Hi, I want us to build our own tethered crawler robot for inspecting large steel pipes from the inside. Our survey crews work in DN 800 and DN 900 mains, with bores from 790 to 900 mm. They need to find thin spots and cracks without sending a person in. Count on twenty robots a year. The runs are straight but slope up to 30 degrees. They are drained, yet wet and slimy, so reckon with a friction of 0.3, at 0 to 40 °C. Weld beads stand up to 4 mm high, and the bore can change by 10 mm from one pipe to the next.

It has to take our eddy-current probes over the whole wall. Scan lines may be 5 mm apart at most, at 15 m of pipe an hour or better, and the coils must stay within 0.6 mm of a smooth wall. Between scans it should travel at 5 m a minute, with up to 200 N of tether drag behind it. Our trucks feed 48 V and up to 600 W down the tether. The robot goes in where a spool piece has been taken out, which leaves a gap of 700 mm, and three people carry it there, so 75 kg is the limit. The crew must be able to stop it by hand at the pipe. If it dies inside, we winch it out backwards on a rope, so give it an attachment that takes 4,000 N.

We'll assemble and repair these ourselves, so wearing parts should be stock items. Parts and outside work should stay under €30,000 a robot. Tell me early if something can't be met.

**Design reasoning**

## What the slope and the slime ask for

At the 75 kg limit, a 30° slope pulls back with 75 × 9.81 × 0.5 = 368 N. The tether adds 200 N, and I allow 90 N for rolling, so the wheels must pull about 660 N. At a friction of 0.3 that takes 2,200 N of total wall force. The robot's own weight can't supply it.

The scan sets the other main load. 15 m/h is 4.2 mm/s, with lines no more than 5 mm apart.

## Layout

| Choice | Taken | Alternative | Why it loses |
|---|---|---|---|
| Traction | Three bogies pressed on the wall | Floor tractor | 75 × 9.81 × cos 30° × 0.3 = 191 N of pull |
| Spreading | One screw, one carrier, three scissors | A jack for each bogie | Three motors, screws and drives, kept in step or the head leaves the axis |
| Bogie drive | One motor for both axles | A motor for each axle | Two 158 mm gear motors fill 316 of the box's 325 mm before any gears |
| Scanning | Turning head with three arms | Fixed ring of probes | 2,827 / 5 = 566 probes in a 900 bore |
| | | One arm | 50 rpm for 15 m/h; three arms need 17 |
| Structure | Plates and sheet | Cast drum | Patterns or dies are spread over twenty robots a year |

The drum is 500 mm across and 460 long. Two 10 mm end plates are joined by six lengthwise cheeks, and the legs fold between the cheeks. The scissors move each bogie straight outward. Folded, the tyres touch a 768 mm circle and the head a 760 mm one, so the robot enters a 790 bore with 11 mm to spare on each side. Fully spread, the tyres reach 982 mm.

## Gripping the wall

I aim for 1,000 N a bogie, which gives 3 × 1,000 × 0.3 = 900 N of traction. The 250 mm links open from 25° to 60°, and the carrier force is the wall force times the cotangent of that angle. The smallest pipe is therefore the hard one. In a 790 bore the links stand at 28°, and the rated 5.5 kN gives 5,500 / 3 / 1.89 = 970 N a bogie, or about 870 N of traction. In a 900 bore, 3.1 kN is enough.

A Tr24 × 5 screw takes about 13.7 N m at 5.5 kN, with a thread friction of 0.15. A 1.2 N m stepper with a 20:1 reducer gives about 21 N m, and the coupling takes 17. The lead angle is 4.2°, so the greased thread should hold without a brake. Two 7202 bearings take the thrust.

Three springs, 122 N/mm together, sit between nut and carrier, so the wheels follow the bore while the screw stands still. In a 900 pipe, 5 mm more radius lets the carrier advance 5 mm. The force drops by 610 N and the grip to about 850 N a bogie, which still gives 765 N of traction.

The fixed pivot pin spans the cheeks with the link in its middle. In a 790 bore, the bogie that also bears the weight presses with 1.46 kN, and its pin sees 1.46 × √(1.89² + 0.5²) = 2.9 kN. That is 1.45 kN × 44 mm = 64 N m, or about 375 MPa in a 12 mm pin. Annealed 303 yields near 240 MPa, so this pin is hardened 420. The other pins are held close beside the load and stay 303.

## Rolling, and rolling out dead

Each bogie needs 660 / 3 × 0.059 = 13 N m and is rated for 16. A 60 W motor drives through a 125:1 reducer, a 20:30 bevel pair and a 1:1 spur pair to the front axle. A duplex chain drives the rear axle. At 15 rpm, the 118 mm tyres run at 93 mm/s.

The motors' brakes close when power fails. If the robot were then winched, dry rubber at a friction of 0.7 would send 0.7 × 1,000 × 0.059 = 41 N m into the gears, above the drive's 30 N m peak. So a cone clutch on the front axle slips at 30 N m. With 2.2 kN on an 8° cone of 14.3 mm mean radius and a greased friction of 0.13, it gives 29 N m. The robot then rolls at 3 × 30 / 0.059 = 1.5 kN.

## Keeping the coils on the wall

The head turns at up to 24 rpm. Three lines a turn, 5 mm apart, give 0.4 × 15 = 6 mm/s, or 21.6 m/h. Each arm carries one probe, in its middle. With two side by side, the second would only repeat the first reading, and with the head 2 mm off centre one of them could stand 0.67 mm off the wall.

- **Contact:** each nose looks through a ceramic wear ring and lies 0.1 mm behind it, with the coils 0.2 mm deeper. In a 790 bore, the wall's curve and a head 2 mm off centre together add up to 0.04 mm under the 7 mm ring, so the gap is up to 0.34 mm.
- **Beads:** the ring's 45° cone is 5.5 mm high. A scan uses 3 of the slide's 10 mm of float and leaves 7 for a bead.
- **Reach:** a self-locking 100 N rod actuator moves the tips from radius 378 to 498. The probe spring presses with about 25 N, an estimate still to be tested.
- **Turning:** three arms × 25 N × 0.3 × 0.45 m = 10 N m. The geared servo and a 24:96 spur pair are rated for 20 N m at the head. One crossed-roller bearing carries the head.
- **Snags:** one nylon screw holds each tool block and is meant to break first, at an estimated 200 N on its tip. That puts 33 N m on a carriage that takes 36, so the screw must be tested, and thinned if it holds longer.

## Pieces and how they are made

| Pieces | Material | Process and what it asks |
|---|---|---|
| End plates, panels, cheeks, links | 6061 | Laser-cut flat blanks; the end plates' pockets milled, seats bored or reamed after |
| Bogie sides, floor, carrier, slides | 6061 | Milled; inside corners rounded for the cutter |
| Thrust housing, sleeves, wheel hubs | 6061 | Turned |
| Spindle, head gear | 7075 | Turned; the gear is hobbed |
| Axles, guide rods, link pins | 303 | Turned from bar |
| Spur and clutch gears | C45 | Hobbed, hardened, bores ground |
| Rollers, clutch cup | Phosphor bronze | Turned |
| Shells, trays, side walls | 5052 | Laser-cut, then rolled or bent |
| Chain shoe, slot guards, tool blocks | Acetal | Milled |
| Hoods, pinion shroud, lead guard | PA12 | Printed from powder; no tool to pay for |
| Bogie and head covers | PC | Routed from sheet |
| Tyres | NBR | Moulded onto the hubs |

Motors, drives, bearings, seals, chain, sprockets, bevel gears, rails, probes, cameras and connectors are bought.

## Power, cables and water

The tether enters through a swivelling socket on the rear plate. A power board with a 15 A fuse feeds the motor rail through two relays in series. The stop button on one panel opens both. The screw then holds the wall force, and the wheel brakes close. Inside the pipe that button is out of reach, so the console stands at the pipe's mouth and has a latching stop button that cuts the tether's 48 V.

The drum is open at its leg slots, so the boards inside lie under gasketed hoods, the drives are potted and the plugs are sealed. The head's board has no hood, so it is potted, and its plugs are sealed too. Each bogie box has a gasket and shaft seals. Bogie cables are tied to the inner links, with a loop for the spread. A slip ring feeds the head.

## Assembly and repair

1. Build the screw, carrier and springs on the rear plate. Add the middle plate with the stepper, then scissors and cheeks.
2. Fit trays, drives and boards, then the front plate with the head drive.
3. Pass the panels over the links and pin on the closed bogie boxes.
4. Fit shells, wheels and head.

A bogie comes off once its wheels, plug and pins are removed. The chain is tightened from under the bogie's floor.

## Check against the brief

- **Bores 790 to 900:** met; 768 to 982.
- **30° slope with 200 N drag:** not yet shown at 67 kg, to be tested. 620 N is needed, with the 90 N for rolling a guess. After a widening, the upper bogies grip for about 200 N each, and the lowest gives its rated 271 N: 670 N in all. The stronger springs and spreading drive must widen that margin.
- **Bore change of 10 mm:** met for a widening, by the springs. Missed for a sharp 5 mm step inward: it takes up to 3 × 500 × 0.44 = 660 N more, so 950 N on the level and 1,280 N on the slope, against 900 N of traction. The bogies must be staggered, so that one axle climbs at a time; under the lowest that still takes 1,460 / 2 × 0.44 = 320 N, so 940 N on the slope, and the grip must also rise by a fifth, with stronger springs and spreading drive. To be tested, because the scissors keep a bogie parallel to the drum, and its climbing axle may bear more than half the load.
- **4 mm beads:** the probes' rings allow 5.5 mm; to be tested, also for the wheels on a slope. Until the bogies are staggered and grip harder, the wheels miss it there: 620 + 3 × 500 × 0.39 = 1,205 N. On the level it's 875 N of the 900 N, too close to call met.
- **Whole wall:** missed at the start of a run. The tips run 484 mm ahead of the rear axle, so the first half metre isn't scanned. May the crew scan that strip by hand from the gap?
- **Thin spots and cracks:** not shown. Even at 1 kHz, eddy currents reach only about 0.7 mm into steel, so thinning from outside stays unseen; that needs pulsed or saturating probes. Which ones do the crews have? The holder takes 14 × 44 mm with an 8 mm shank.
- **5 mm lines, 15 m/h:** met; 21.6 m/h.
- **Coils within 0.6 mm:** 0.34 mm with the head 2 mm off centre; to be tested, because the soft sleeve lets a probe lean as it is dragged along. A lean of 2.5° would use up the other 0.26 mm.
- **5 m/min:** met; 5.6.
- **48 V, 600 W:** met at rated load, but only with a short tether. Wheels and head take 280 W at their motors' shafts and the controls about 70 W, which leaves 250 W for losses, the tether's included. How long is it?
- **700 mm gap:** met; 597 mm.
- **75 kg:** a tally of the pieces comes to about 67 kg. To be weighed. Each of the three carriers has a handle.
- **Stop by hand:** met; by the button on the robot outside the pipe, and by the console's button at the pipe's mouth while the robot is inside.
- **4,000 N rope:** the towing eye is rated for 12 kN; the rear plate, which also bears the screw's thrust, is to be tested. A dead robot needs 1.5 kN on the level and 1.9 kN up the slope.
- **Wet pipes, 0 to 40 °C:** to be tested, above all the head's board, which is potted but has no hood.
- **Stock wearing parts:** partly met. Bearings, seals, chain and sprockets are stock; tyres, rollers, chain shoes and clutch cups are ours. Stock wheels must replace our tyres, which wear first; the folded width then has to be checked. May the other three stay ours, with spares?
- **€30,000:** not costed; the parts list must be priced. Stock motors, one spreading drive and a structure without dies serve it.

Weak spots still open:

- The legs of a dead robot can't be folded from afar. At the pipe's mouth the springs would throw the bogies outward, and once folded, the robot could slide back down a slope. So with the 48 V cut, a bar and the taut rope must hold it inside while the screw is wound back with a key. Bar and key must come with each robot; neither is drawn yet, nor is the bar's hold worked out.
- The rod actuator has only 146 mm for a 120 mm stroke, so the supplier must confirm its case. If he can't, the stroke must be cut; a 900 bore needs about 75 mm.
- The folded bogie cable bends to 3.7 diameters. Flexing cables usually ask for 7.5 or more, so it needs a suppler cable or a wider loop.
- The slides' weight makes the probe force rise and fall with each turn. The probe spring must be sized to hold the ring on the wall overhead.

The model below doesn't have the staggered bogies, the stronger springs and spreading drive, the stock wheels, or the bar and key yet. All of them hold up its release.

design.py (build123d, millimetres) builds the pieces and their assembly, and ends with product, the parts list, where each made piece names the folder of its shop programs. Part 1 of 5:

FILE: design.py
"""In-pipe inspection crawler: a drum on three scissor legs with driven four-wheel bogies, and a turning head with three probe slides."""

import math
from collections import namedtuple

from build123d import *


def sin(angle):
    return math.sin(math.radians(angle))


def cos(angle):
    return math.cos(math.radians(angle))


def polar(radius, angle):
    return radius * cos(angle), radius * sin(angle)


def bolt_circle(diameter, count, start=0):
    return [polar(diameter / 2, start + 360 * k / count) for k in range(count)]


# Metric threads, ISO 273 clearance holes and ISO 10642 countersinks
PITCH = {3: 0.5, 4: 0.7, 5: 0.8, 6: 1, 8: 1.25, 10: 1.5}
CLEAR = {3: 3.4, 4: 4.5, 5: 5.5, 6: 6.6, 8: 9}
SINK = 2.24
LEAD_IN, PRESS = 0.5, 0.06
EDGE_BREAK = 0.3  # on the cut edges of plates and sheets that a hand meets
# Screws in metal are set with thread locker; those in or through plastics have a nylon patch
SIDES = (-1, 1)
LEGS = (0, 120, 240)
SECTORS = (60, 180, 300)

# Drum. Its axis is the pipe's; a leg's own frame has x outward and y across
DRUM_R, DRUM_Z, DRUM_L = 250, 42, 460
SHELL_T, SHELL_ARC = 1.2, 85
SHELL_SCREWS = (-40, 0, 40)
PLATE_T, PLATE_R, FLAT_R = 10, DRUM_R - SHELL_T, 239
DRUM_TOP = DRUM_Z + DRUM_L
REAR_TOP, FRONT_Z = DRUM_Z + PLATE_T, DRUM_TOP - PLATE_T
EDGE_SCREW = 5.5
EDGE_ROWS = (DRUM_Z + EDGE_SCREW, DRUM_TOP - EDGE_SCREW)
WEB_T, FRONT_WEB_T, POCKET_R, POCKET_CORNER = 4, 2.5, 232, 11  # pockets inside both plates
FRONT_POCKET_IN, FRONT_RIB, REAR_POCKET_IN, REAR_RIB = 85, 16, 152, 24  # a rib lies under each cheek
LEG_POCKET_L, LEG_POCKET_R = 100, 172
CHEEK_Y, CHEEK_T = 49, 10
CHEEK_SCREWS, CHEEK_BORE = (169, 213), 10
CHEEK_EDGE = ((138, REAR_TOP), (138, 250), (130, 270), (130, 320), (150, 360), (150, FRONT_Z))  # the inner one; it swells round the fixed pin
CHEEK_WINDOW_R, CHEEK_WINDOWS = (158, 224), ((74, 174), (186, 282), (296, 374), (388, 470))
CHEEK_CLIP = (181, 381)  # for the bogie cable
PANEL_T, PANEL_W = 4, 148
PANEL_OUT = FLAT_R + PANEL_T
PANEL_ROWS = (89, 179, 269, 359, 449)
PANEL_ENDS = (-53, 0, 53)
PANEL_SCREWS = [(s * CHEEK_Y, z) for s in SIDES for z in PANEL_ROWS] + [(y, z) for y in PANEL_ENDS for z in EDGE_ROWS]
SLOT_W, SLOT_Z = 58, (58, 324)  # behind the bogie
GUARD_L, GUARD_W, GUARD_H, GUARD_Y, GUARD_Z, GUARD_PITCH = 132, 14, 12, 37, 194, 100
HANDLE_PITCH, HANDLE_H, HANDLE_BAR, HANDLE_Z = 120, 57, (12, 16), 480
STOP_Z = 425  # the stop button is on the far panel, where the handle guards it

# Rear fittings, all but the towing eye in their sector's frame
SOCKET_AT, SOCKET_D, SOCKET_L, SOCKET_HOLES, SOCKET_DROP, SOCKET_MOUTH = (205, 26), 25, 18, 31, 21, 30
REAR_CAMERA_AT, PANEL_HOLE = (185, 80), 22.3
EYE_X, EYE_D, EYE_PITCH, EYE_H, EYE_LEG = -55, 8, 40, 36, 22
EYE_HOLES = [(EYE_X, s * EYE_PITCH / 2) for s in SIDES]

# Scissor legs
LINK_L, LINK_W, FOLD = 250, 24, 25
INNER_T, OUTER_T = 20, 10
FOOT_R, FOOT_Z = 146, 76
TOP_R, FIXED_Z = FOOT_R + LINK_L * sin(FOLD), FOOT_Z + LINK_L * cos(FOLD)
SPREAD = 100  # of the carrier; it lifts the bogies by 110
PIN_D, PIN_PLAY, PIN_HEAD, PIN_HEAD_T, PIN_GROOVE = 12, 0.04, 16, 2.5, 11.5  # groove to DIN 471
BUSH_D, BUSH_L, BUSH_FLANGE, BUSH_WALL = 14, 9, 20, 1
SIDE_PLAY = 0.2  # the links are cut from plate milled to 0.1
OUTER_Y = INNER_T / 2 + BUSH_WALL + SIDE_PLAY
PIN_GRIP, FOOT_GRIP = 2 * (OUTER_Y + OUTER_T), 2 * CHEEK_Y + CHEEK_T
SPACER_D, SPACER_L = 18, CHEEK_Y - CHEEK_T / 2 - OUTER_Y
ROLLER_D = 16
TRACK_H, TRACK_END, TRACK_SLOT, TRACK_OVER = 29.5, 4.5, 16.2, 10
TRACK_SCREWS = (-4.5, SPREAD + 4.5)
LUG_L, LUG_SCREWS = 34, 22
LINK_TIES = (40, 70)  # from the fixed pin; they hold the bogie cable on the inner link
SLACK_START, SLACK_R = 135, 22  # where the cable leaves the link, and the radius of the loop that stores its length for the full spread

# Spreader
SCREW_D, SCREW_LEAD, SCREW_Z = 24, 5, (58, 226)  # Tr24 x 5 to DIN 103
SCREW_RELIEF, SCREW_RELIEF_W = 15.4, 1.5  # behind the M17 x 1 of the stop nut, which ends the lead nut's travel short of the coupling
THRUST_BEARING, THRUST_Z = (15, 35, 11), 31  # two 7202
THRUST_D, THRUST_FLANGE, THRUST_FLANGE_T, THRUST_FOOT = 45, 72, 5, 27
THRUST_SCREWS = bolt_circle(58, 4, 45)
NUT_D, NUT_L, NUT_FLANGE, NUT_FLANGE_T, CELL_T = 36, 40, 58, 10, 12.7
NUT_PIN_D, NUT_PIN_L = 6, 25  # shoulder screws: their heads stay 0.3 off the nut plate, so the load cell bears the legs' force alone
NUT_SCREWS, CELL_LEAD = bolt_circle(47, 4, 45), polar(24, 90)
CARRIER_T, CARRIER_HUB, CARRIER_BORE, CARRIER_ARM, CARRIER_NECK, CARRIER_LOBE = 20, 102, 62, 44, 122, 38
CARRIER_Z, CARRIER_TOP = FOOT_Z - CARRIER_T / 2, FOOT_Z + CARRIER_T / 2
NUT_PLATE_T, NUT_PLATE_HUB, NUT_PLATE_LOBE, TIE_R, TIE_D, TIE_BORE, TIE_L = 12, 90, 48, 68, 12, 12.2, 160
LEG_SPRING_D, LEG_SPRING_WIRE, LEG_SPRING_L, LEG_SPRING_FREE, LEG_SPRING_SEAT = 42, 6.5, 146, 148, 2
# The springs have 122 N/mm together, and give from 0.2 to 6.8 kN. At full grip the bogies can follow the wall outward until the carrier meets its collars
LEG_FLOAT, CAP_T, CAP_GUIDE_L, CAP_STOP_D = 54, 4, 8, 18
ROD_D, ROD_R, ROD_SEAT, ROD_SPIGOT, ROD_BUSH, ROD_BUSH_L = 16, 85, 3, 14, 20, 20
ROD_PLAY = 0.15  # the bushes close by 0.07 when pressed in; the rest takes up the seats' places
COLLAR_D, COLLAR_L = 30, CARRIER_Z - REAR_TOP
MIDDLE_Z, MIDDLE_T, MIDDLE_R, MIDDLE_SCREW_R, MIDDLE_NOTCH, MIDDLE_LOBE = 279, 10, 152, 140, (126, 28), 30
MIDDLE_TOP, MIDDLE_CABLE = MIDDLE_Z + MIDDLE_T, (-21, 109)
GROMMET_L = 10.5  # it lines a 10 mm wall to past its far edge
MIDDLE_WINDOW, MIDDLE_WINDOW_R = (72, 58), 79  # the leg springs rise through these
SLEEVE_D, SLEEVE_SPIGOT, SLEEVE_BORE = 30, 26, 18
SLEEVE_Z = (LEAD_IN - CARRIER_T, MIDDLE_Z - COLLAR_L - SPREAD - CARRIER_TOP)
COUPLING_D, COUPLING_L, COUPLING_HUB_L, COUPLING_GAP, SPIDER_BORE = 40, 50, 17, 2, 18  # its jaws slide by 1 each way, so that the thrust bearings alone locate the screw
COUPLING_KEY_Z, COUPLING_KEY_L = SCREW_Z[1] + COUPLING_HUB_L / 2, 16  # the key goes in after the stop nut
REDUCER_SHAFT, REDUCER_SHAFT_L, REDUCER_PILOT, REDUCER_SCREWS = 14, 30, 40, bolt_circle(52, 4, 45)  # 60 mm planetary flange
STEPPER_FRAME, STEPPER_L = 57, 134
SENSOR_D, SENSOR_L, SENSOR_GAP = 8, 40, 1  # M8 x 1 inductive switch; its thread sets the gap

# Bogie. Its frame has its origin on the rear axle, x outward, y along the axles and z forward
AXLE_R, WHEELBASE, TRACK_Y = 312, 260, 86
TYRE_D, TYRE_W, TYRE_SHOULDER = 118, 36, 6
AXLE_Z = TYRE_D / 2
RIM_D, RIM_LIP, RIM_WELL = 93, 2.5, 76
RIM_WAIST, RIM_WAIST_W = 70, 26  # the well is deeper in its middle
DISH_LEDGE, DISH_STEP, DISH_D, DISH_DEPTH, DISH_FILLET, DOME_D, DOME_R = 70, 3, 64, 11, 3, 34, 8
BACK_DOME_D, BACK_DEPTH = 26, 19  # the inner face has the same ledge and dish, but deeper
WHEEL_CAP_D, WHEEL_CAP_T = 27, 4
BOX_IN, BOX_OUT, BOX_Y, BOX_Z, BOX_BEVEL = -44, 44, 51, (-38, 287), 27
LID_T, GASKET_T, GASKET_FREE, SIDE_T, FLOOR_T = 4, 1, 1.5, 6, 8
BOX_RIM, BOX_WALL, FLOOR_TOP, NOSE_Z = BOX_OUT - LID_T - GASKET_T, BOX_Y - SIDE_T, BOX_IN + FLOOR_T, BOX_Z[1] - BOX_BEVEL
TAIL_TOP = BOX_Z[0] + FLOOR_T
NOSE_GROOVE, NOSE_LIP = 24, 272  # room for gear and chain
FLOOR_SCREWS = [(BOX_IN + FLOOR_T / 2, z) for z in (-10, 25, 205, 240)]  # behind the wheels
FLOOR_DOWELS, DOWEL_D, FLOOR_DOWEL_L = [(BOX_IN + FLOOR_T / 2, z) for z in (7, 222)], 4, 16  # they line up the bearing seats of both sides with the bulkhead
DOWEL_SLOT = (6, DOWEL_D + 0.04)  # the front dowel locates a side, beside the gears; the rear one lies in this slot, and only keeps it from turning
FLOOR_POCKETS, FLOOR_POCKET_W, FLOOR_WEB = ((22, 112), (131, 170)), 60, 2.5  # under the motor
TAIL_SCREWS = [(x, BOX_Z[0] + FLOOR_T / 2) for x in (-30, 28)]
NOSE_SCREWS = [(30, 279), (-31, 265)]
SIDE_SCREWS = FLOOR_SCREWS + TAIL_SCREWS + NOSE_SCREWS
BOSS_D, BOSS_Y, COUNTER_BOSS_D, COUNTER_BOSS_Y = 43, 65, 36, 57
AXLE_BEARING, COUNTER_BEARING, AXLE_SEAL = (17, 35, 10), (12, 28, 8), (17, 30, 7)  # 6003, 6001, DIN 3760
AXLE_SEAT, COUNTER_SEAT, END_FLOAT = AXLE_BEARING[1], COUNTER_BEARING[1], 0.2  # the bearings are pressed onto journals k5, and slide into seats H7
AXLE_BODY, WHEEL_SEAT, SEAT_PLAY = 20, 15, 0.02
WASHER_D, WASHER_T = 21, 1.5  # support washer to DIN 988, between the axle's shoulder and the wheel
KEY_W, KEY_SHAFT, KEY_HUB = 5, 3, 2.3  # DIN 6885
COUNTER_KEY_L, SPROCKET_KEY_L, CLUTCH_KEY_L, WHEEL_KEY_L = 22, 16, 8, 25
MODULE, BACKLASH, SPUR_TEETH, SPUR_Y, SPUR_HUB, SPUR_HUB_L = 1.5, 0.12, 23, (0, 25), 28, 12
COUNTER_Z = WHEELBASE - MODULE * SPUR_TEETH
COUNTER_NECK, SHAFT_GROOVE = 15, 16.2  # groove to DIN 471
# Slip clutch. The front axle's gear is loose on it, and a disc spring presses a keyed cup onto the gear's greased cone. Its nut is set on the bench
# to slip at the drive's peak of 30 N m (2.2 kN), so that a dead robot rolls out on its towing eye at 1.5 kN and spares its gears
CONE_Y, CONE_D, CONE_ANGLE, CLUTCH_PLAY, CLUTCH_WASHER_T = 3, 27.5, 8, 0.1, 1.5
CUP_Y, CUP_D, CUP_HUB_L, CUP_FLANGE, CUP_FLANGE_T, CLUTCH_KEYS = (-6, 11), 37, 8.3, 41, 4, (0, 180)
DISC_SPRING, DISC_FREE, DISC_FITTED = (20.4, 40, 1.5), 2.65, 2  # DIN 2093 B 40
CLUTCH_THREAD, CLUTCH_RELIEF, CLUTCH_RELIEF_W = (-16, 2), 18.4, 3  # M20 x 1
KM2, KM3, KM4 = (15, 25, 21, 5), (17, 28, 24, 5), (20, 32, 26, 6)  # lock nuts to DIN 981: thread, outside, face, height
BEVEL_TEETH, BEVEL_FACE, PINION_BACK, WHEEL_BACK, WHEEL_FRONT = (20, 30), 8, 40, 36, 11
MOTOR_Y, MOTOR_FRAME, REDUCER_L, MOTOR_L = -4, 60, 84, 74
BULKHEAD_Z, BULKHEAD_T, BULKHEAD_DADO, DADO_CORNER, BULKHEAD_SCREWS = 177, 8, 2, 3.5, (-28, 20)
BULKHEAD_CABLE, CABLE_NOTCH, CHAIN_NOTCH = (-27, -38.5), 9, (60, 26.5)  # both notches are open to the side
END_SCREWS = [(s * 17, z) for z in (BOX_Z[0] + FLOOR_T / 2, 279) for s in SIDES]
RIM_SCREWS = [-18 + 56 * k for k in range(6)]
LID_SCREWS = END_SCREWS + [(s * (BOX_WALL + SIDE_T / 2), z) for s in SIDES for z in RIM_SCREWS]
# Duplex roller chain 05B-2 to ISO 606, 7.8 kN; the wheelbase takes a whole number of its links
CHAIN_PITCH, CHAIN_ROLLER, CHAIN_H, CHAIN_W, CHAIN_GAP, CHAIN_ROWS, CHAIN_Y = 8, 5, 7.11, 14.24, 3, 5.64, 35.5
SPROCKET_TEETH, SPROCKET_D, SPROCKET_T, SPROCKET_HUB = 15, 41.7, 2.7, 29
SPROCKET_Y = (SPUR_Y[1] + CLUTCH_WASHER_T, BOX_WALL - 1)
# Chain tensioner. A jack screw in the floor lifts a shoe under the inner run: by 6 for a new chain, and by 18 for one that has worn 0.7 per cent longer
SHOE_Z, SHOE_LIFT, SHOE_L, SHOE_W, SHOE_H, SHOE_CROWN, SHOE_SOCKET, JACK_D, JACK_L = 45, 6, 36, 18, 13, 40, 8, 8, 40
BOGIE_SOCKET_Z, BOGIE_CABLE, MOTOR_LEAD = 211, 6, 4.5
FLANGE_SOCKET, FLANGE_SOCKET_T, FLANGE_SOCKET_RISE, FLANGE_SOCKET_SPIGOT = 26, 3, 5, 1.5
FLANGE_SOCKET_SCREWS = [(u * 10, v * 10) for u in SIDES for v in SIDES]  # they clock its key, so that the plug points rearward between the outer links
# The lead guard shuts the socket's lead off from the gears, as far as the bulkhead's notch. Its plan is drawn from the socket
LEAD_GUARD, LEAD_GUARD_EARS = ((8, -8), (8, 8), (-8, 8), (-44.5, -6), (-44.5, -25.5), (-32, -25.5), (-22, -13)), ((16, 0), (-12, -18))
LEAD_GUARD_H, LEAD_GUARD_WALL, LEAD_GUARD_FOOT = 13.5, 1.5, 2

# Head drive
SLEW_BEARING, HOUSING_D, HOUSING_LIP, HOUSING_PILOT, HOUSING_RECESS, SLEW_RELIEF = (80, 120, 16), 150, 5, 10, 2, 106
SLEW_TOP, RING_CLAMP = FRONT_Z + HOUSING_RECESS, 0.2  # both rings stand proud of their seats, so that the screws clamp them
SLEW_Z = SLEW_TOP - SLEW_BEARING[2]
HOUSING_SCREWS = bolt_circle(136, 8, 22.5)
SPINDLE_D, SPINDLE_BORE, SPINDLE_PILOT, SPINDLE_GAP = 95, 50, 56, 2
HEAD_TEETH, GEAR_W, GEAR_HUB, GEAR_HUB_L, GEAR_BORE = (24, 96), 12, 92, 8, 16
GEAR_Z = SLEW_Z - GEAR_HUB_L - GEAR_W
GEAR_SCREWS, INDEX_AT = bolt_circle(65, 6), (-57, 0)
GEAR_RECESS, GEAR_RECESS_DEPTH = (80, 132), 6  # in its underside, where the zero switch stands
SERVO_R, SERVO_SECTOR = MODULE * sum(HEAD_TEETH) / 2, SECTORS[2]  # the servo hangs between two leg springs
SERVO_SHAFT, SERVO_PILOT, SERVO_FRAME, SERVO_L, SERVO_SCREWS = 10, 26, 42, 140, bolt_circle(34, 4, 45)  # 42 mm planetary flange
PINION_HUB, PINION_HUB_L, PINION_W = 22, 10, 14
DRIVE_Z, DRIVE_T, DRIVE_POST_D = 440, 6, 14
POST_SPIGOT, POST_SEAT = 10, 3  # the posts' spigots set the gears' centres
SHROUD_BORE, SHROUD_WALL, SHROUD_H, SHROUD_FOOT, SHROUD_SCREWS = 46, 2, 45, 3, [(0, s * 31) for s in SIDES]
DRIVE_POSTS = [polar(100, a) for a in (-40, 40, 180)]
SLIP_D, SLIP_Z, SLIP_FLANGE_T, SLIP_ROTOR, SLIP_BUSH_L, SLIP_SCREWS = 22, (-12, 16), 2.5, 10, 10, bolt_circle(35, 3)

# Head. An arm's frame has its origin on top of the base, on the pipe axis, and x along the arm
HEAD_Z, BASE_T, HEAD_H, COVER_T = 525, 6, 60, 5
ARM_W, ARM_R, ARM_CORNER, WAIST, WAIST_BLEND = 106, 378, 13, 158, 60
WALL_X, WALL_Y, WALL_RETURN, WALL_MOUTH, WALL_CORNER = (205, 375), (35, 47), 10, 25, 10
WALL_SCREWS, WALL_SLOT = [(x, sum(WALL_Y) / 2) for x in (250, 326)], 20
BAY_X, BAY_W, BAY_DEPTH, BAY_CORNER = (106, 174), 66, 3, 8.5  # a shallow pocket under each actuator
BASE_POCKET, BASE_POCKET_AT, BASE_WEB = (46, 74), (127, 45), 2.5  # two under each gap between the arms
SKIRT_T, SKIRT_BEND, SKIRT_TAB, SKIRT_SCREW, SKIRT_H = 2, 2, 235, 220, HEAD_H - 0.4
HUB_D, HUB_FOOT, HUB_FOOT_T, HUB_TOP, HUB_TOP_T, HUB_BORE, HUB_WINDOW, HUB_WINDOW_Z = 66, 96, 6, 72, 18, 50, 14, 17
HUB_H = HEAD_H + COVER_T
RING_SCREWS = bolt_circle(60, 6, 30)
HUB_SCREWS = bolt_circle(82, 6, 30)
RING_D, RING_T = 100, 4
CAMERA_D, CAMERA_L, CAMERA_FLANGE, CAMERA_FLANGE_T = 22, 32, 28, 3
POST_D, POST_R = 22, 90
THRUST_LINE = 33  # height of the actuators' axes
ACTUATOR_X, ACTUATOR_MOTOR, ACTUATOR_TUBE, ACTUATOR_ROD, ACTUATOR_HOLES = (50, 115, 176), (34, 45), 24, 14, 26
ACTUATOR_TAIL, ACTUATOR_NOSE = 38, 20
REACH = (-85, 35)  # the tips park 6 inside the folded wheels, and reach 7 beyond the spread ones
BRACKET_T, BRACKET_W, BRACKET_H, BRACKET_SCREWS = 8, 40, 53, 12
SADDLE_X, SADDLE_L, SADDLE_W, SADDLE_H, SADDLE_SCREWS = 83, 42, 62, 26, (24, 48)
SADDLE_BED, GEAR_CASE_Z = 3, 7  # the actuator's motor lies in the saddle, under the tube, and its gear case at the tail clears the hub's foot
RAIL_X, RAIL_L, RAIL_W, RAIL_H, RAIL_PITCH = 277, 180, 12, 8, 25  # miniature rail 12
RAIL_SCREWS = [RAIL_X + k * RAIL_PITCH for k in range(-3, 4)]
CARRIAGE_X, CARRIAGE_H, CARRIAGE_HOLES = 307, 13, (20, 20)
SLIDE_X, SLIDE_W, SLIDE_Z = (285, 412), 48, (4, 56)
GUIDE_T, GUIDE_SCREWS = 5, [(s * 20, z) for s in SIDES for z in (18, 51)]
WELL_X, WELL_W, WELL_Z, WELL_CORNER = (292, 362), 32, 20, 5.5  # round inside corners
FLUTE_W, FLUTE_DEPTH, FLUTE_Z = 10, 3, 36
CHANNEL_W, NOSE_X, NOSE_STEP, NOSE_ROOF = 42, (372, 402), 21, 50  # under the slide
PLUNGER_D, PLUNGER_L, PLUNGER_SOCKET, PLUNGER_PIN, PLUNGER_FLAT = 22, 30, 16, 10, 9.5
PROBE_FLOAT, PROBE_SPRING_D, PROBE_SPRING_WIRE, PROBE_SPRING_FREE = 10, 18, 1.5, 48
PROBE_SPRING_L = WELL_X[1] - WELL_X[0] - PLUNGER_L
SCAN_FLOAT = 3  # the actuator goes on by so much once the probes sense the wall; over a gap, a tip drops by that
BLOCK_L, BLOCK_BEVEL, BLOCK_NOTCH, FIN_GAP, FIN_DEPTH, FIN_PITCH, FIN_GAPS = 38, 8, (25, 26), 3, 4, 6, 7
# One nylon screw holds the block on two short dowels. A snag of 200 N at the tip breaks it and tips the block off, at 33 of the carriage's 36 N m
BLOCK_SCREWS, BLOCK_DOWELS, BLOCK_SEAT, BLOCK_DOWEL_L, BLOCK_DOWEL_OUT = [(0, 32)], [(s * 14, 38) for s in SIDES], 22, 12, 2
PROBE_D, PROBE_Z, PROBE_X, PROBE_SET, PROBE_SCREW_L = 14, 18, (419, 455), 19, 16  # in the arm's middle, where the ring lies on the wall even if the head is off centre
PROBE_WAY, PROBE_SHANK, PROBE_SLEEVE_L = 11, 8, 20  # each probe stands in a soft sleeve, and gives sideways at a knock
TIP_D, TIP_L, TIP_LAND = 18, 8, 7  # a ring round the probe's nose; its 45 degree cone rides over a step of 5.5
PROBE_NOSE, PROBE_SETBACK = 5, 0.1  # the nose lies so far behind the ring's land, and its coils 0.2 further
TIP_THREAD, TIP_PITCH, TIP_THREAD_L = 10, 0.75, 4  # the tip screws onto the probe
# The probe cable is bedded in silicone in a groove of the base, and then rolls in a loop between a clip on the arm wall and one on the slide
PROBE_CABLE, WALL_CLIP, SLIDE_CLIP = 3, (260, 12.5), (302, 46.5)
GROOVE_W, GROOVE_Y, GROOVE_TURN, GROOVE_END = 4, (11.5, 32.3), 286, 270
CABLE_WINDOW_X, CABLE_WINDOW_W, CABLE_WINDOW_Z, CABLE_LANE, SLIDE_GROMMET = (309, 333), 6, 37, 13, (5.5, 46)  # its way through the slide, beside the plunger

# Electrics, in their sector's frame
TRAY_X, TRAY_T, TRAY_W, TRAY_TOP, TRAY_FOOT, TRAY_BEND = 123, 3, 164, 306, 26, 3
TRAY_FACE = TRAY_X + TRAY_T
TRAY_SCREWS = [(141, s * 55) for s in SIDES]
TRAY_WINDOWS = ((76, 116, 22), (213, 80, 22))  # height of the middle, width, height
UNIT_Y, UNIT_Z, UNIT_SIZE, UNIT_HOLES = 45, 268, (56, 80, 30), 65
BOARD_Z, BOARD_T, BOARD_SIZE, HEAD_BOARD_SIZE, BOARD_MARGIN, STANDOFF_L = 148, 1.6, (130, 80), (190, 38), 4, 6
BUS_PLUGS, BUS_PLUG_L = [(s * 16, 16) for s in SIDES], 50  # out and in, on top of each unit and above the tray's edge; 11 stays free between their rings
FRONT_PLUGS = ((14, 24, 90), (14, -2, 0), (14, -28, 0))  # place and way of the cable; a drive has the first, for its motor, and the gateway all three
HEAD_BOARD_R, BOARD_HOLE = 122, 3.2
POWER_PLUGS = {"tether": (21, -24), "bus": (21, 24), "control": (-15, 24), "stop": (-45, 24)}
HEAVY_LEADS, HEAVY_X, HEAVY_PEGS = ("tether", "bus"), 54, (12.4, 52.6)  # their 48 V cores go on from the hood's sockets to Mega-Fit plugs of their own
CONTROL_PLUGS = {"control": (15, 26), "slip ring": (-15, 26), "index": (-45, 26), "load cell": (45, 26), "spread": (-45, -26), "folded": (-15, -26)}
ACTUATOR_PLUGS, PROBE_PLUGS, ROTOR_PLUG = [(-28, 11), (-46, 11), (46, 11)], [(64, -12), (-80, -12), (80, -12)], (24, 11)
# Sealed connectors: threads of plug and socket, the socket's tail, the plug's body, the height of its elbow, and its arm
Connector = namedtuple("Connector", "mate thread tail body elbow arm")
M12, M17 = Connector(12, 16, 20, 15, 22, 26), Connector(17, 20, 24, 21, 26, 36)
HOOD_SIZE, HOOD_WALL, HOOD_ROOF, HOOD_CORNER, HOOD_LIP, HOOD_EAR, HOOD_SCREWS = (140, 92, 56), 2, 3, 5, 3, 4, (100, 110)
HOOD_GASKET, HOOD_FOOT = 2, 1.4  # the feet leave the foam 70 per cent of its thickness
CABLE_BEND = 3.4  # radius, in diameters
CLIP_W, CLIP_T, CLIP_REACH = 10, 1.2, 8  # nylon P-clips; the reach is from the cable to the screw


def board_holes(size):
    return [(u * (size[0] / 2 - BOARD_MARGIN), v * (size[1] / 2 - BOARD_MARGIN)) for u in (-1, 0, 1) for v in SIDES]


def connector(lead):
    return M17 if lead in HEAVY_LEADS else M12


X, Y, Z = Vector(1, 0, 0), Vector(0, 1, 0), Vector(0, 0, 1)
UP, DOWN = (Align.CENTER, Align.CENTER, Align.MIN), (Align.CENTER, Align.CENTER, Align.MAX)


def on(point, normal, across=None):
    """A place whose z points along normal: the mouth of a hole, the seat of a screw."""
    return Location(Plane(origin=point, z_dir=normal, x_dir=across))


def facing(points, z, normal=Z):
    return [on((x, y, z), normal) for x, y in points]


def around(angles, places):
    return [Rot(0, 0, angle) * place for angle in angles for place in places]


def section(*corners):
    """Half section of a turned shape, from corners (diameter, z) or (diameter, z, chamfer)."""
    points = [Vector(c[0] / 2, 0, c[1]) for c in corners]
    outline = []
    for k, (point, corner) in enumerate(zip(points, corners)):
        beside = (points[k - 1], points[(k + 1) % len(points)])
        outline += [point + (p - point).normalized() * corner[2] for p in beside] if len(corner) > 2 else [point]
    return Face(Wire.make_polygon(outline))


def hole(*steps):
    """Cuts a round hole at the current places, through steps (diameter, depth)."""
    floor = [(0, -steps[-1][1])] if steps[-1][0] else []
    add(Solid.revolve(section((0, 0), *[(d, -depth) for d, depth in steps], *floor), 360, Axis.Z), mode=Mode.SUBTRACT)


def drilled(d, depth):
    hole((d, 0), (d, depth))


def tapped(d, depth):
    """A blind thread, drilled three pitches deeper."""
    core, drill = d - PITCH[d], depth + 3 * PITCH[d]
    hole((d, 0), (d, depth), (core, depth), (core, drill), (0, drill + 0.3 * core))


def reamed(d, depth):
    """A blind dowel hole, drilled 2 deeper."""
    core, drill = d - 0.3, depth + 2
    hole((d, 0), (d, depth), (core, depth), (core, drill), (0, drill + 0.18 * core))


def countersunk(d, depth):
    hole((SINK * d, 0), (CLEAR[d], (SINK * d - CLEAR[d]) / 2), (CLEAR[d], depth))


def counterbored(d, head, sunk, depth):
    hole((head, 0), (head, sunk), (CLEAR[d], sunk), (CLEAR[d], depth))


def seat(d, depth):
    """A reamed or bored seat with its lead-in."""
    hole((d + 2 * LEAD_IN, 0), (d, LEAD_IN), (d, depth))


def break_edges(piece):
    """Chamfers the edges of its lowest and its highest face."""
    faces = piece.faces().filter_by(Plane.XY).sort_by(Axis.Z)
    chamfer(faces[0].edges() + faces[-1].edges(), EDGE_BREAK)


def break_mouth(d):
    hole((d + 2 * EDGE_BREAK, 0), (d, EDGE_BREAK))


def keyway(bore, length, width=KEY_W, depth=KEY_HUB):
    """A hub's keyway on +x, from z = 0."""
    Box(bore / 2 + depth, width, length, align=(Align.MIN, Align.CENTER, Align.MIN), mode=Mode.SUBTRACT)


def keyseat(shaft, z, length, angle=0):
    """A shaft's keyseat, at that angle from +x."""
    with BuildSketch(Plane.YZ.rotated((0, 0, angle)).offset(shaft / 2 - KEY_SHAFT)) as slot, Locations((0, z)):
        SlotOverall(length, KEY_W, rotation=90)
    extrude(slot.sketch, KEY_W, mode=Mode.SUBTRACT)


def flank(teeth, backlash):
    """Radius and half angle of an involute tooth at its root, start of flank, pitch circle and tip."""
    pitch = MODULE * teeth / 2
    base = pitch * cos(20)

    def half(radius):
        pressure = math.acos(min(base / radius, 1))
        return math.degrees((math.pi * MODULE - backlash) / (4 * pitch) + math.tan(math.radians(20)) - math.radians(20) - math.tan(pressure) + pressure)

    return [(r, half(r)) for r in (pitch - 1.25 * MODULE, max(base, pitch - MODULE), pitch, pitch + MODULE)]


def toothed(teeth):
    """Outline of a spur gear, with a tooth on +x."""
    rows, edges = flank(teeth, BACKLASH), []
    for k in range(teeth):
        up, down = ([(*polar(r, 360 * k / teeth + s * a), 0) for r, a in rows] for s in SIDES)
        following = (*polar(rows[0][0], 360 * (k + 1) / teeth - rows[0][1]), 0)
        edges += [Edge.make_line(*up[:2]), Edge.make_three_point_arc(*up[1:]), Edge.make_line(up[3], down[3])]
        edges += [Edge.make_three_point_arc(*down[:0:-1]), Edge.make_line(down[1], down[0]), Edge.make_line(down[0], following)]
    return Face(Wire(edges))


# ---- Drum


def plate_outline():
    with BuildSketch() as outline:
        Circle(PLATE_R)
        with PolarLocations(FLAT_R, len(LEGS)):
            Rectangle(PLATE_R, 2 * PLATE_R, align=(Align.MIN, Align.CENTER), mode=Mode.SUBTRACT)
    return outline.sketch


def plate_pockets(inner, rib):
    with BuildSketch() as pockets:
        Circle(POCKET_R)
        RegularPolygon(inner, 3, major_radius=False, mode=Mode.SUBTRACT)
        with PolarLocations(POCKET_R, len(LEGS)):
            Rectangle(2 * POCKET_R, 2 * CHEEK_Y + rib, mode=Mode.SUBTRACT)
        fillet(pockets.vertices(), POCKET_CORNER)
        with PolarLocations(LEG_POCKET_R, len(LEGS)):
            RectangleRounded(LEG_POCKET_L, 2 * CHEEK_Y - rib, POCKET_CORNER)
    return pockets.sketch


def rim_holes(z):
    shell = around([s + a for s in SECTORS for a in SHELL_SCREWS], [on((PLATE_R, 0, z), X)])
    return shell + around(LEGS, [on((FLAT_R, y, z), X) for y in PANEL_ENDS])


def cheek_holes(z, normal):
    return around(LEGS, [on((x, s * CHEEK_Y, z), normal) for s in SIDES for x in CHEEK_SCREWS])


def post_holes(z, normal=Z):
    return around([SERVO_SECTOR], facing(DRIVE_POSTS, z, normal))


def make_front_plate():
    with BuildPart() as plate:
        extrude(plate_outline(), PLATE_T)
        extrude(plate_pockets(FRONT_POCKET_IN, FRONT_RIB), PLATE_T - FRONT_WEB_T, mode=Mode.SUBTRACT)
        break_edges(plate)
        with Locations(on((0, 0, 0), -Z)):  # pilot for the bearing housing, relief over the inner ring
            seat(HOUSING_D, HOUSING_RECESS)
            drilled(SLEW_RELIEF, HOUSING_RECESS + 1)
            drilled(SPINDLE_D + SPINDLE_GAP, PLATE_T)
        with Locations(*post_holes(0, -Z)):
            seat(POST_SPIGOT, POST_SEAT)
        with Locations(*cheek_holes(PLATE_T, Z)):
            counterbored(5, CHEEK_BORE, 6, PLATE_T)
            break_mouth(CHEEK_BORE)
        with Locations(*facing(HOUSING_SCREWS, PLATE_T), *post_holes(PLATE_T)):  # under the head
            countersunk(5, PLATE_T)
        with Locations(*rim_holes(PLATE_T - EDGE_SCREW)):
            tapped(4, 10)
    return plate.part


def socket_screws():
    return [(SOCKET_AT[0] + u * SOCKET_HOLES / 2, SOCKET_AT[1] + v * SOCKET_HOLES / 2) for u in SIDES for v in SIDES]


def make_rear_plate():
    with BuildPart() as plate:
        extrude(plate_outline(), PLATE_T)
        extrude(Pos(0, 0, WEB_T) * plate_pockets(REAR_POCKET_IN, REAR_RIB), PLATE_T - WEB_T, mode=Mode.SUBTRACT)
        break_edges(plate)
        with Locations((0, 0, PLATE_T)):
            seat(THRUST_D, PLATE_T)
        with Locations(*around(SECTORS, [Pos(ROD_R, 0, PLATE_T)])):
            seat(ROD_SPIGOT, ROD_SEAT)
        with Locations(*around(SECTORS, [on((ROD_R, 0, 0), -Z)])):
            countersunk(6, PLATE_T)
        with Locations(*cheek_holes(0, -Z)):
            counterbored(5, CHEEK_BORE, 6, PLATE_T)
            break_mouth(CHEEK_BORE)
        with Locations(*facing(THRUST_SCREWS, 0, -Z), *around(SECTORS, facing(TRAY_SCREWS, 0, -Z))):
            drilled(4, PLATE_T)
            break_mouth(4)
        with Locations(*facing(EYE_HOLES, PLATE_T)):
            drilled(CLEAR[EYE_D], PLATE_T)
        with Locations(*around(SECTORS[1:2], facing([SOCKET_AT], WEB_T))):
            drilled(SOCKET_D + 0.5, WEB_T)
        with Locations(*around(SECTORS[1:2], facing(socket_screws(), WEB_T))):
            drilled(3, WEB_T)
        with Locations(*around(SECTORS[1:2], facing([REAR_CAMERA_AT], WEB_T))):
            drilled(PANEL_HOLE, WEB_T)
        with Locations(*rim_holes(EDGE_SCREW)):
            tapped(4, 10)
    return plate.part


def make_cheek():  # drawn with x from the pipe axis and y from the floor
    with BuildPart() as cheek:
        with BuildSketch():
            Polygon((FLAT_R, REAR_TOP), (FLAT_R, FRONT_Z), *CHEEK_EDGE[::-1], align=None)
            for low, high in CHEEK_WINDOWS:
                with Locations((sum(CHEEK_WINDOW_R) / 2, (low + high) / 2)):
                    RectangleRounded(CHEEK_WINDOW_R[1] - CHEEK_WINDOW_R[0], high - low, POCKET_CORNER, mode=Mode.SUBTRACT)
        extrude(amount=CHEEK_T)
        with Locations((FOOT_R, FIXED_Z, CHEEK_T)):
            seat(PIN_D, CHEEK_T)
        with Locations((FOOT_R, FOOT_Z, CHEEK_T), (FOOT_R, FOOT_Z + SPREAD, CHEEK_T)):
            drilled(SENSOR_D, CHEEK_T)
        with Locations((*CHEEK_CLIP, CHEEK_T)):  # a key reaches the clip's screw through this hole in the other cheek
            drilled(4, CHEEK_T)
        with Locations((MIDDLE_SCREW_R, MIDDLE_Z + MIDDLE_T / 2, CHEEK_T)):
            drilled(CLEAR[5], CHEEK_T)
        with Locations(*[on((x, y, CHEEK_T / 2), way) for x in CHEEK_SCREWS for y, way in ((REAR_TOP, -Y), (FRONT_Z, Y))]):
            tapped(5, 14)
        with Locations(*[on((FLAT_R, y, CHEEK_T / 2), X) for y in PANEL_ROWS]):
            tapped(4, 10)
    return cheek.part


def guard_screws():
    return [(s * GUARD_Y, GUARD_Z + t * GUARD_PITCH / 2) for s in SIDES for t in SIDES]


def make_panel():  # drawn with y from the floor and z outward
    with BuildPart() as panel:
        with BuildSketch():
            with Locations((0, DRUM_Z + DRUM_L / 2)):
                Rectangle(PANEL_W, DRUM_L)
            with Locations((0, sum(SLOT_Z) / 2)):
                RectangleRounded(SLOT_W, SLOT_Z[1] - SLOT_Z[0], 5, mode=Mode.SUBTRACT)
        extrude(amount=PANEL_T)
        break_edges(panel)
        with Locations(*facing(PANEL_SCREWS, PANEL_T)):
            countersunk(4, PANEL_T)
        with Locations(*facing(guard_screws(), PANEL_T)):
            drilled(CLEAR[3], PANEL_T)
        with Locations(*[(s * HANDLE_PITCH / 2, HANDLE_Z, PANEL_T) for s in SIDES]):
            drilled(CLEAR[6], PANEL_T)
    return panel.part


def make_stop_panel():
    with BuildPart() as panel:
        add(make_panel())
        with Locations((0, STOP_Z, PANEL_T)):
            drilled(PANEL_HOLE, PANEL_T)  # 22 mm panel hole to IEC 60947-5-1
    return panel.part


def make_shell():
    with BuildPart() as shell:
        revolve(Rot(0, 0, -SHELL_ARC / 2) * section((2 * PLATE_R, 0), (2 * DRUM_R, 0), (2 * DRUM_R, DRUM_L), (2 * PLATE_R, DRUM_L)), Axis.Z, SHELL_ARC)
        chamfer(shell.edges().filter_by(lambda edge: edge.length > 2 * SHELL_T), EDGE_BREAK)
        with Locations(*around(SHELL_SCREWS, [on((DRUM_R + 1, 0, z - DRUM_Z), X) for z in EDGE_ROWS])):
            drilled(CLEAR[4], 2 * SHELL_T)
    return shell.part


def make_slot_guard():
    with BuildPart() as guard:
        with BuildSketch():
            RectangleRounded(GUARD_L, GUARD_W, 4)
        extrude(amount=GUARD_H)
        with Locations(*[on((s * GUARD_PITCH / 2, 0, 0), -Z) for s in SIDES]):
            tapped(3, 9)
    return guard.part


# ---- Spreader and scissors


def make_thrust_housing():
    _, bore, width = THRUST_BEARING
    flange, top, floor = REAR_TOP - THRUST_FOOT, REAR_TOP - THRUST_FOOT + THRUST_FLANGE_T, THRUST_Z - THRUST_FOOT
    clip, body = floor + 2 * width, THRUST_D - 2 * SEAT_PLAY
    with BuildPart() as housing:
        revolve(section((29, 0), (body, 0, LEAD_IN), (body, flange), (THRUST_FLANGE, flange, LEAD_IN), (THRUST_FLANGE, top, LEAD_IN), (bore, top, LEAD_IN),
                        (bore, clip + 1.6), (37, clip + 1.6), (37, clip), (bore, clip), (bore, floor), (29, floor)), Axis.Z)  # groove to DIN 472
        with Locations(*facing(THRUST_SCREWS, top)):
            drilled(CLEAR[4], THRUST_FLANGE_T)
    return housing.part


def make_guide_rod():
    length, d, spigot, neck = MIDDLE_Z - REAR_TOP + 2 * ROD_SEAT, ROD_D - ROD_PLAY, ROD_SPIGOT - SEAT_PLAY, ROD_SEAT + 1
    with BuildPart() as rod:
        revolve(section((0, 0), (spigot, 0, LEAD_IN), (spigot, neck), (d, neck, LEAD_IN), (d, length - neck, LEAD_IN), (spigot, length - neck), (spigot, length, LEAD_IN), (0, length)), Axis.Z)
        with Locations(on((0, 0, 0), -Z), Pos(0, 0, length)):
            tapped(6, 12)
    return rod.part


def sleeve(bore, outside, length, edge=LEAD_IN):
    return section((bore, 0, edge), (outside, 0, edge), (outside, length, edge), (bore, length, edge))


def make_stop_collar():
    with BuildPart() as collar:
        revolve(sleeve(ROD_D, COLLAR_D, COLLAR_L), Axis.Z)
        with Locations(on((COLLAR_D / 2, 0, COLLAR_L / 2), X)):
            drilled(6, COLLAR_D / 2)
    return collar.part


def make_carrier():
    end, tongue = FOOT_R + LINK_W / 2 - 1, INNER_T / 2
    with BuildPart() as carrier:
        with BuildSketch() as star:
            Circle(CARRIER_HUB / 2)
            with PolarLocations(0, len(LEGS)):
                Polygon((0, -CARRIER_ARM / 2), (TIE_R, -CARRIER_ARM / 2), (CARRIER_NECK, -tongue), (end, -tongue), (end, tongue), (CARRIER_NECK, tongue), (TIE_R, CARRIER_ARM / 2), (0, CARRIER_ARM / 2), align=None)
            with PolarLocations(ROD_R / 2, len(SECTORS), SECTORS[0]):
                SlotCenterToCenter(ROD_R, CARRIER_LOBE)
            fillet([v for v in star.vertices() if abs(math.hypot(v.X, v.Y) - CARRIER_HUB / 2) < 0.01], 6.5)
        extrude(amount=CARRIER_T)
        with Locations((0, 0, CARRIER_T)):
            drilled(CARRIER_BORE, CARRIER_T)
        with Locations(*around(SECTORS, [Pos(ROD_R, 0, CARRIER_T)])):
            seat(SLEEVE_SPIGOT, CARRIER_T)
        with Locations(*around(LEGS, [Pos(TIE_R, 0, CARRIER_T)])):
            drilled(10, CARRIER_T)
        with Locations(*around(LEGS, [on((FOOT_R, s * tongue, CARRIER_T / 2), s * Y) for s in SIDES])):
            seat(BUSH_D, INNER_T)
    return carrier.part


def make_guide_sleeve():  # its length keeps the carrier from cocking when one leg bears the robot
    (low, high), spigot = SLEEVE_Z, SLEEVE_SPIGOT + PRESS
    with BuildPart() as guide:
        revolve(section((SLEEVE_BORE, low), (spigot, low, LEAD_IN), (spigot, 0), (SLEEVE_D, 0), (SLEEVE_D, high, LEAD_IN), (SLEEVE_BORE, high)), Axis.Z)
        with Locations(on((0, 0, low), -Z), Pos(0, 0, high)):
            seat(ROD_BUSH, ROD_BUSH_L)
    return guide.part


def make_nut_plate():
    with BuildPart() as plate:
        with BuildSketch() as star:
            Circle(NUT_PLATE_HUB / 2)
            with PolarLocations(TIE_R / 2, len(LEGS)):
                SlotCenterToCenter(TIE_R, NUT_PLATE_LOBE)
            fillet([v for v in star.vertices() if math.hypot(v.X, v.Y) < TIE_R], 8)
        extrude(amount=NUT_PLATE_T)
        with Locations((0, 0, NUT_PLATE_T)):
            seat(NUT_D, NUT_PLATE_T)
        with Locations(*around(LEGS, [Pos(TIE_R, 0, NUT_PLATE_T)])):
            drilled(LEG_SPRING_D + 1, LEG_SPRING_SEAT)
            drilled(TIE_BORE, NUT_PLATE_T)
        with Locations(*facing(NUT_SCREWS + [CELL_LEAD], NUT_PLATE_T)):
            drilled(NUT_PIN_D + 0.2, NUT_PLATE_T)
    return plate.part


def coil(outside, wire, length):  # drawn as the tube that its coils fill, at its fitted length
    with BuildPart() as spring:
        Cylinder(outside / 2, length, align=UP)
        Cylinder(outside / 2 - wire, length, align=UP, mode=Mode.SUBTRACT)
    return spring.part


def make_leg_spring():
    return coil(LEG_SPRING_D, LEG_SPRING_WIRE, LEG_SPRING_L)


def make_spring_cap():
    guide, stop = LEG_SPRING_D - 2 * LEG_SPRING_WIRE - 2, LEG_FLOAT - LEG_SPRING_L
    with BuildPart() as cap:
        revolve(section((TIE_BORE, stop), (CAP_STOP_D, stop, LEAD_IN), (CAP_STOP_D, -CAP_GUIDE_L), (guide, -CAP_GUIDE_L, 1), (guide, 0),
                        (LEG_SPRING_D, 0, LEAD_IN), (LEG_SPRING_D, CAP_T, LEAD_IN), (TIE_BORE, CAP_T)), Axis.Z)
    return cap.part


def make_middle_plate():
    width = 2 * CHEEK_Y - CHEEK_T
    with BuildPart() as plate:
        with BuildSketch() as star:
            with PolarLocations(MIDDLE_R / 2, len(LEGS)):
                Rectangle(MIDDLE_R, width)
            with PolarLocations(TRAY_X / 2, len(SECTORS), SECTORS[0]):
                Rectangle(TRAY_X, MIDDLE_LOBE)
            fillet([v for v in star.vertices() if math.hypot(v.X, v.Y) < ROD_R], 8)
            with PolarLocations(MIDDLE_NOTCH[0] + MIDDLE_NOTCH[1], len(LEGS)):  # room for the inner links
                RectangleRounded(2 * MIDDLE_NOTCH[1], MIDDLE_NOTCH[1], 8, mode=Mode.SUBTRACT)
            with PolarLocations(MIDDLE_WINDOW_R, len(LEGS)):
                SlotOverall(*MIDDLE_WINDOW, mode=Mode.SUBTRACT)
        extrude(amount=MIDDLE_T)
        with Locations((0, 0, MIDDLE_T)):
            seat(REDUCER_PILOT, MIDDLE_T)
        with Locations(*facing(REDUCER_SCREWS, MIDDLE_T)):
            drilled(CLEAR[5], MIDDLE_T)
        with Locations((*MIDDLE_CABLE, MIDDLE_T)):
            drilled(CLEAR[6], MIDDLE_T)
        with Locations(*around(SECTORS, [on((ROD_R, 0, 0), -Z)])):
            seat(ROD_SPIGOT, ROD_SEAT)
            drilled(CLEAR[6], MIDDLE_T)
        with Locations(*around(LEGS, [on((MIDDLE_SCREW_R, s * width / 2, MIDDLE_T / 2), s * Y) for s in SIDES])):
            tapped(5, 12)
        with Locations(*around(SECTORS, [on((TRAY_X, 0, MIDDLE_T / 2), X)])):
            tapped(4, 10)
    return plate.part


def link(thickness, bore):
    with BuildPart() as bar:
        with BuildSketch():
            SlotCenterToCenter(LINK_L, LINK_W)
        extrude(amount=thickness)
        with Locations((0, 0, thickness), on((0, 0, 0), -Z, X)), GridLocations(LINK_L / 2, 0, 3, 1):
            seat(bore, thickness)
    return bar.part


def make_inner_link():
    return link(INNER_T, BUSH_D)


def make_outer_link():
    return link(OUTER_T, PIN_D)


def pin_section(grip, d=PIN_D - PIN_PLAY):
    """Its head bears on z = 0, and its circlip lies one grip below."""
    groove = -grip - 1.1
    return section((0, groove - 2), (d, groove - 2, LEAD_IN), (d, groove), (PIN_GROOVE, groove), (PIN_GROOVE, -grip), (d, -grip), (d, 0),
                   (PIN_HEAD, 0), (PIN_HEAD, PIN_HEAD_T, LEAD_IN), (0, PIN_HEAD_T))


def headed_pin(grip):
    with BuildPart() as pin:
        revolve(pin_section(grip), Axis.Z)
    return pin.part


def make_link_pin():
    return headed_pin(PIN_GRIP)


def make_foot_pin():  # hardened and ground, since the link loads it in the middle of its span
    return headed_pin(FOOT_GRIP + 2 * SIDE_PLAY)


def make_roller():
    with BuildPart() as roller:
        revolve(sleeve(PIN_D, ROLLER_D, OUTER_T), Axis.Z)
    return roller.part


def make_foot_spacer():
    with BuildPart() as spacer:
        revolve(sleeve(PIN_D + 0.2, SPACER_D, SPACER_L), Axis.Z)
    return spacer.part


LUG_BASE = AXLE_R + BOX_IN - TOP_R  # from the pins' axes to the bogie's floor


def make_lug():
    with BuildPart() as lug:
        with BuildSketch() as outline:
            Polygon((LUG_BASE, -LUG_L / 2), (LUG_BASE, LUG_L / 2), (-LINK_W / 2, LUG_L / 2), (-LINK_W / 2, -LUG_L / 2), align=None)
            fillet(outline.vertices().group_by(Axis.X)[0], LINK_W / 2)
        extrude(amount=INNER_T)
        with Locations((0, 0, INNER_T), on((0, 0, 0), -Z)):
            seat(BUSH_D, INNER_T)
        with Locations(*[on((LUG_BASE, s * LUG_SCREWS / 2, INNER_T / 2), X) for s in SIDES]):
            tapped(5, 10)
    return lug.part

def make_track():
    with BuildPart() as track:
        with BuildSketch():
            with Locations((LUG_BASE - TRACK_H / 2, SPREAD / 2)):
                Rectangle(TRACK_H, SPREAD + 2 * (TRACK_OVER + TRACK_END))
            with Locations((0, SPREAD / 2)):
                RectangleRounded(TRACK_SLOT, SPREAD + 2 * TRACK_OVER, 3.2, mode=Mode.SUBTRACT)
        extrude(amount=OUTER_T)
        with Locations(*[on((LUG_BASE, y, OUTER_T / 2), X) for y in TRACK_SCREWS]):
            drilled(4, LUG_BASE)
    return track.part


# ---- Bogie. The plates of its box, and the screws that pass through them, are bedded in flange sealant


def box_outline():
    """The box seen along its axles, on Plane.XZ."""
    corners = [(BOX_IN, BOX_Z[0]), (BOX_RIM, BOX_Z[0]), (BOX_RIM, BOX_Z[1]), (BOX_IN + BOX_BEVEL, BOX_Z[1]), (BOX_IN, NOSE_Z)]
    return Face(Wire.make_polygon([(x, 0, z) for x, z in corners]))


def bogie_side(side):
    """The side plate on +y or -y, with its inner face on y = 0."""
    axles, out, spare = [(0, 0), (0, WHEELBASE)], side * Y, END_FLOAT * (side > 0)
    rear_dowel, (dowel_x, dowel_z) = FLOOR_DOWELS
    with BuildPart() as plate:
        extrude(box_outline(), SIDE_T, dir=out)
        with Locations(*[on((x, 0, z), out) for x, z in axles]):
            Cylinder(BOSS_D / 2, BOSS_Y - BOX_WALL, align=UP)
        with Locations(on((0, 0, COUNTER_Z), out)):
            Cylinder(COUNTER_BOSS_D / 2, COUNTER_BOSS_Y - BOX_WALL, align=UP)
        with Locations(on((0, 0, (COUNTER_Z + WHEELBASE) / 2), out, Z)):
            Box(MODULE * SPUR_TEETH, COUNTER_BOSS_D, COUNTER_BOSS_Y - BOX_WALL, align=UP)
        fillet([e for e in plate.edges().filter_by(Axis.Y) if COUNTER_Z + 10 < e.center().Z < WHEELBASE and abs(e.center().X) < BOSS_D / 2 and e.length < SIDE_T + 0.1], 6.5)
        with Locations(*[on((x, 0, z), -out) for x, z in axles]):
            seat(AXLE_SEAT, AXLE_BEARING[2] + spare)
            drilled(AXLE_SEAL[1] - 3, BOSS_Y - BOX_WALL)
        with Locations(*[on((x, side * (BOSS_Y - BOX_WALL), z), out) for x, z in axles]):
            seat(AXLE_SEAL[1], AXLE_SEAL[2] + LEAD_IN)
        with Locations(on((0, 0, COUNTER_Z), -out)):
            seat(COUNTER_SEAT, COUNTER_BEARING[2] + spare)
            drilled(COUNTER_BEARING[1] - 4, COUNTER_BEARING[2] + 1)
        with BuildSketch(Plane.XZ) as dado, Locations((FLOOR_TOP - DADO_CORNER, BULKHEAD_Z + BULKHEAD_T / 2)):  # for the bulkhead; it stops inside the floor's joint
            RectangleRounded(2 * BOX_OUT, BULKHEAD_T + 0.1, DADO_CORNER, align=(Align.MIN, Align.CENTER))
        extrude(dado.sketch, BULKHEAD_DADO, both=True, mode=Mode.SUBTRACT)
        with Locations(*[on((BOX_RIM, side * SIDE_T / 2, z), X) for z in RIM_SCREWS]):
            tapped(3, 8)
        with Locations(*[on((x, 0, z), -out) for x, z in SIDE_SCREWS]):
            drilled(CLEAR[4], SIDE_T)
        with Locations(on((dowel_x, 0, dowel_z), -out)):
            drilled(DOWEL_D, SIDE_T)
        with BuildSketch(Plane.XZ) as slot, Locations(rear_dowel):
            SlotOverall(*DOWEL_SLOT, rotation=90)
        extrude(slot.sketch, SIDE_T, dir=out, mode=Mode.SUBTRACT)
    return plate.part


def make_bogie_side_left():
    return bogie_side(-1)


def make_bogie_side_right():
    return bogie_side(1)


def side_holes(points):
    return [on((x, s * BOX_WALL, z), s * Y) for s in SIDES for x, z in points]


def lid_holes(x, row):
    return [on((x, y, z), X) for y, z in END_SCREWS[2 * row:2 * row + 2]]


LUG_HOLES = [on((FLOOR_TOP, 0, FIXED_Z - AXLE_Z + s * LUG_SCREWS / 2), X) for s in SIDES]
TRACK_HOLES = [on((FLOOR_TOP, s * (OUTER_Y + OUTER_T / 2), FOOT_Z - AXLE_Z + z), X) for s in SIDES for z in TRACK_SCREWS]
BULKHEAD_HOLES = [on((BOX_IN, y, BULKHEAD_Z + BULKHEAD_T / 2), -X) for y in BULKHEAD_SCREWS]
BOGIE_SOCKET, BOGIE_GUARD = on((BOX_IN, 0, BOGIE_SOCKET_Z), -X, -Z), on((FLOOR_TOP, 0, BOGIE_SOCKET_Z), X, Y)


def make_bogie_floor():
    with BuildPart() as floor:
        with Locations((BOX_IN + FLOOR_T / 2, 0, TAIL_TOP)):
            Box(FLOOR_T, 2 * BOX_WALL, NOSE_Z - TAIL_TOP, align=UP)
        with Locations(*LUG_HOLES):
            drilled(CLEAR[5], FLOOR_T)
        with Locations(*TRACK_HOLES, *BULKHEAD_HOLES):
            countersunk(4, FLOOR_T)
        with Locations(BOGIE_SOCKET, BOGIE_GUARD):
            seat(M12.mate, FLOOR_T)
        with Locations(*[BOGIE_GUARD * Pos(*p) for p in (*FLANGE_SOCKET_SCREWS, *LEAD_GUARD_EARS)]):
            drilled(3, FLOOR_T)
        with Locations(on((FLOOR_TOP, CHAIN_Y, SHOE_Z), X)):
            drilled(JACK_D, FLOOR_T)
        with BuildSketch(Plane.YZ.offset(BOX_IN + FLOOR_WEB)):
            for low, high in FLOOR_POCKETS:
                with Locations((MOTOR_Y, (low + high) / 2)):
                    RectangleRounded(FLOOR_POCKET_W, high - low, POCKET_CORNER)
        extrude(amount=FLOOR_T, mode=Mode.SUBTRACT)
        with Locations(*side_holes(FLOOR_DOWELS)):
            reamed(DOWEL_D, FLOOR_DOWEL_L - SIDE_T + 1)
        with Locations(*side_holes(FLOOR_SCREWS)):
            tapped(4, 10)
    return floor.part


def make_bogie_tail():
    with BuildPart() as tail:
        with Locations(((BOX_IN + BOX_RIM) / 2, 0, BOX_Z[0])):
            Box(BOX_RIM - BOX_IN, 2 * BOX_WALL, FLOOR_T, align=UP)
        with Locations(*side_holes(TAIL_SCREWS)):
            tapped(4, 10)
        with Locations(*lid_holes(BOX_RIM, 0)):
            tapped(3, 8)
    return tail.part


def make_bogie_nose():
    with BuildPart() as nose:
        with BuildSketch(Plane.XZ) as profile:
            Polygon((BOX_IN, NOSE_Z), (0, NOSE_Z), (0, NOSE_LIP), (BOX_RIM, NOSE_LIP), (BOX_RIM, BOX_Z[1]), (BOX_IN + BOX_BEVEL, BOX_Z[1]), align=None)
            with Locations((0, WHEELBASE)):
                Circle(NOSE_GROOVE, mode=Mode.SUBTRACT)
        extrude(profile.sketch, BOX_WALL, both=True)
        with Locations(*side_holes(NOSE_SCREWS)):
            tapped(4, 10)
        with Locations(*lid_holes(BOX_RIM, 1)):
            tapped(3, 8)
    return nose.part


def make_bulkhead():  # its underside is z = 0
    half, (chain_w, chain_y), (cable_x, cable_y) = BOX_WALL + BULKHEAD_DADO - 0.1, CHAIN_NOTCH, BULKHEAD_CABLE
    with BuildPart() as bulkhead:
        with BuildSketch():
            with Locations(((FLOOR_TOP + BOX_RIM) / 2, 0)):
                Rectangle(BOX_RIM - FLOOR_TOP, 2 * half)
            with Locations((0, chain_y)):
                RectangleRounded(chain_w, BOX_Y, 4.5, align=(Align.CENTER, Align.MIN), mode=Mode.SUBTRACT)
            with Locations((cable_x, cable_y - BOX_Y / 2)):
                SlotCenterToCenter(BOX_Y, CABLE_NOTCH, rotation=90, mode=Mode.SUBTRACT)
        extrude(amount=BULKHEAD_T)
        with Locations((0, MOTOR_Y, 0)):
            with Locations(on((0, 0, 0), -Z)):
                seat(REDUCER_PILOT, BULKHEAD_T)
            with Locations(*facing(REDUCER_SCREWS, BULKHEAD_T)):
                drilled(CLEAR[5], BULKHEAD_T)
        with Locations(*[on((FLOOR_TOP, y, BULKHEAD_T / 2), -X) for y in BULKHEAD_SCREWS]):
            tapped(4, 10)
    return bulkhead.part


def make_lead_guard():  # it lies on z = 0, over the socket
    room = LEAD_GUARD_H - LEAD_GUARD_WALL
    with BuildPart() as guard:
        with BuildSketch() as plan:
            Polygon(*LEAD_GUARD, align=None)
        extrude(amount=LEAD_GUARD_H)
        with BuildSketch():
            for x, y in LEAD_GUARD_EARS:
                SlotCenterPoint((x / 2, y / 2), (x, y), 8)
        extrude(amount=LEAD_GUARD_FOOT)
        with BuildSketch():
            offset(plan.sketch, -LEAD_GUARD_WALL, kind=Kind.INTERSECTION)
            with Locations((BULKHEAD_CABLE[1], BULKHEAD_Z + BULKHEAD_T - BOGIE_SOCKET_Z)):  # its mouth
                Rectangle(CABLE_NOTCH, CABLE_NOTCH)
        extrude(amount=room, mode=Mode.SUBTRACT)
        with Locations(*facing(LEAD_GUARD_EARS, LEAD_GUARD_FOOT)):
            drilled(CLEAR[3] + 0.2, LEAD_GUARD_FOOT)
    return guard.part
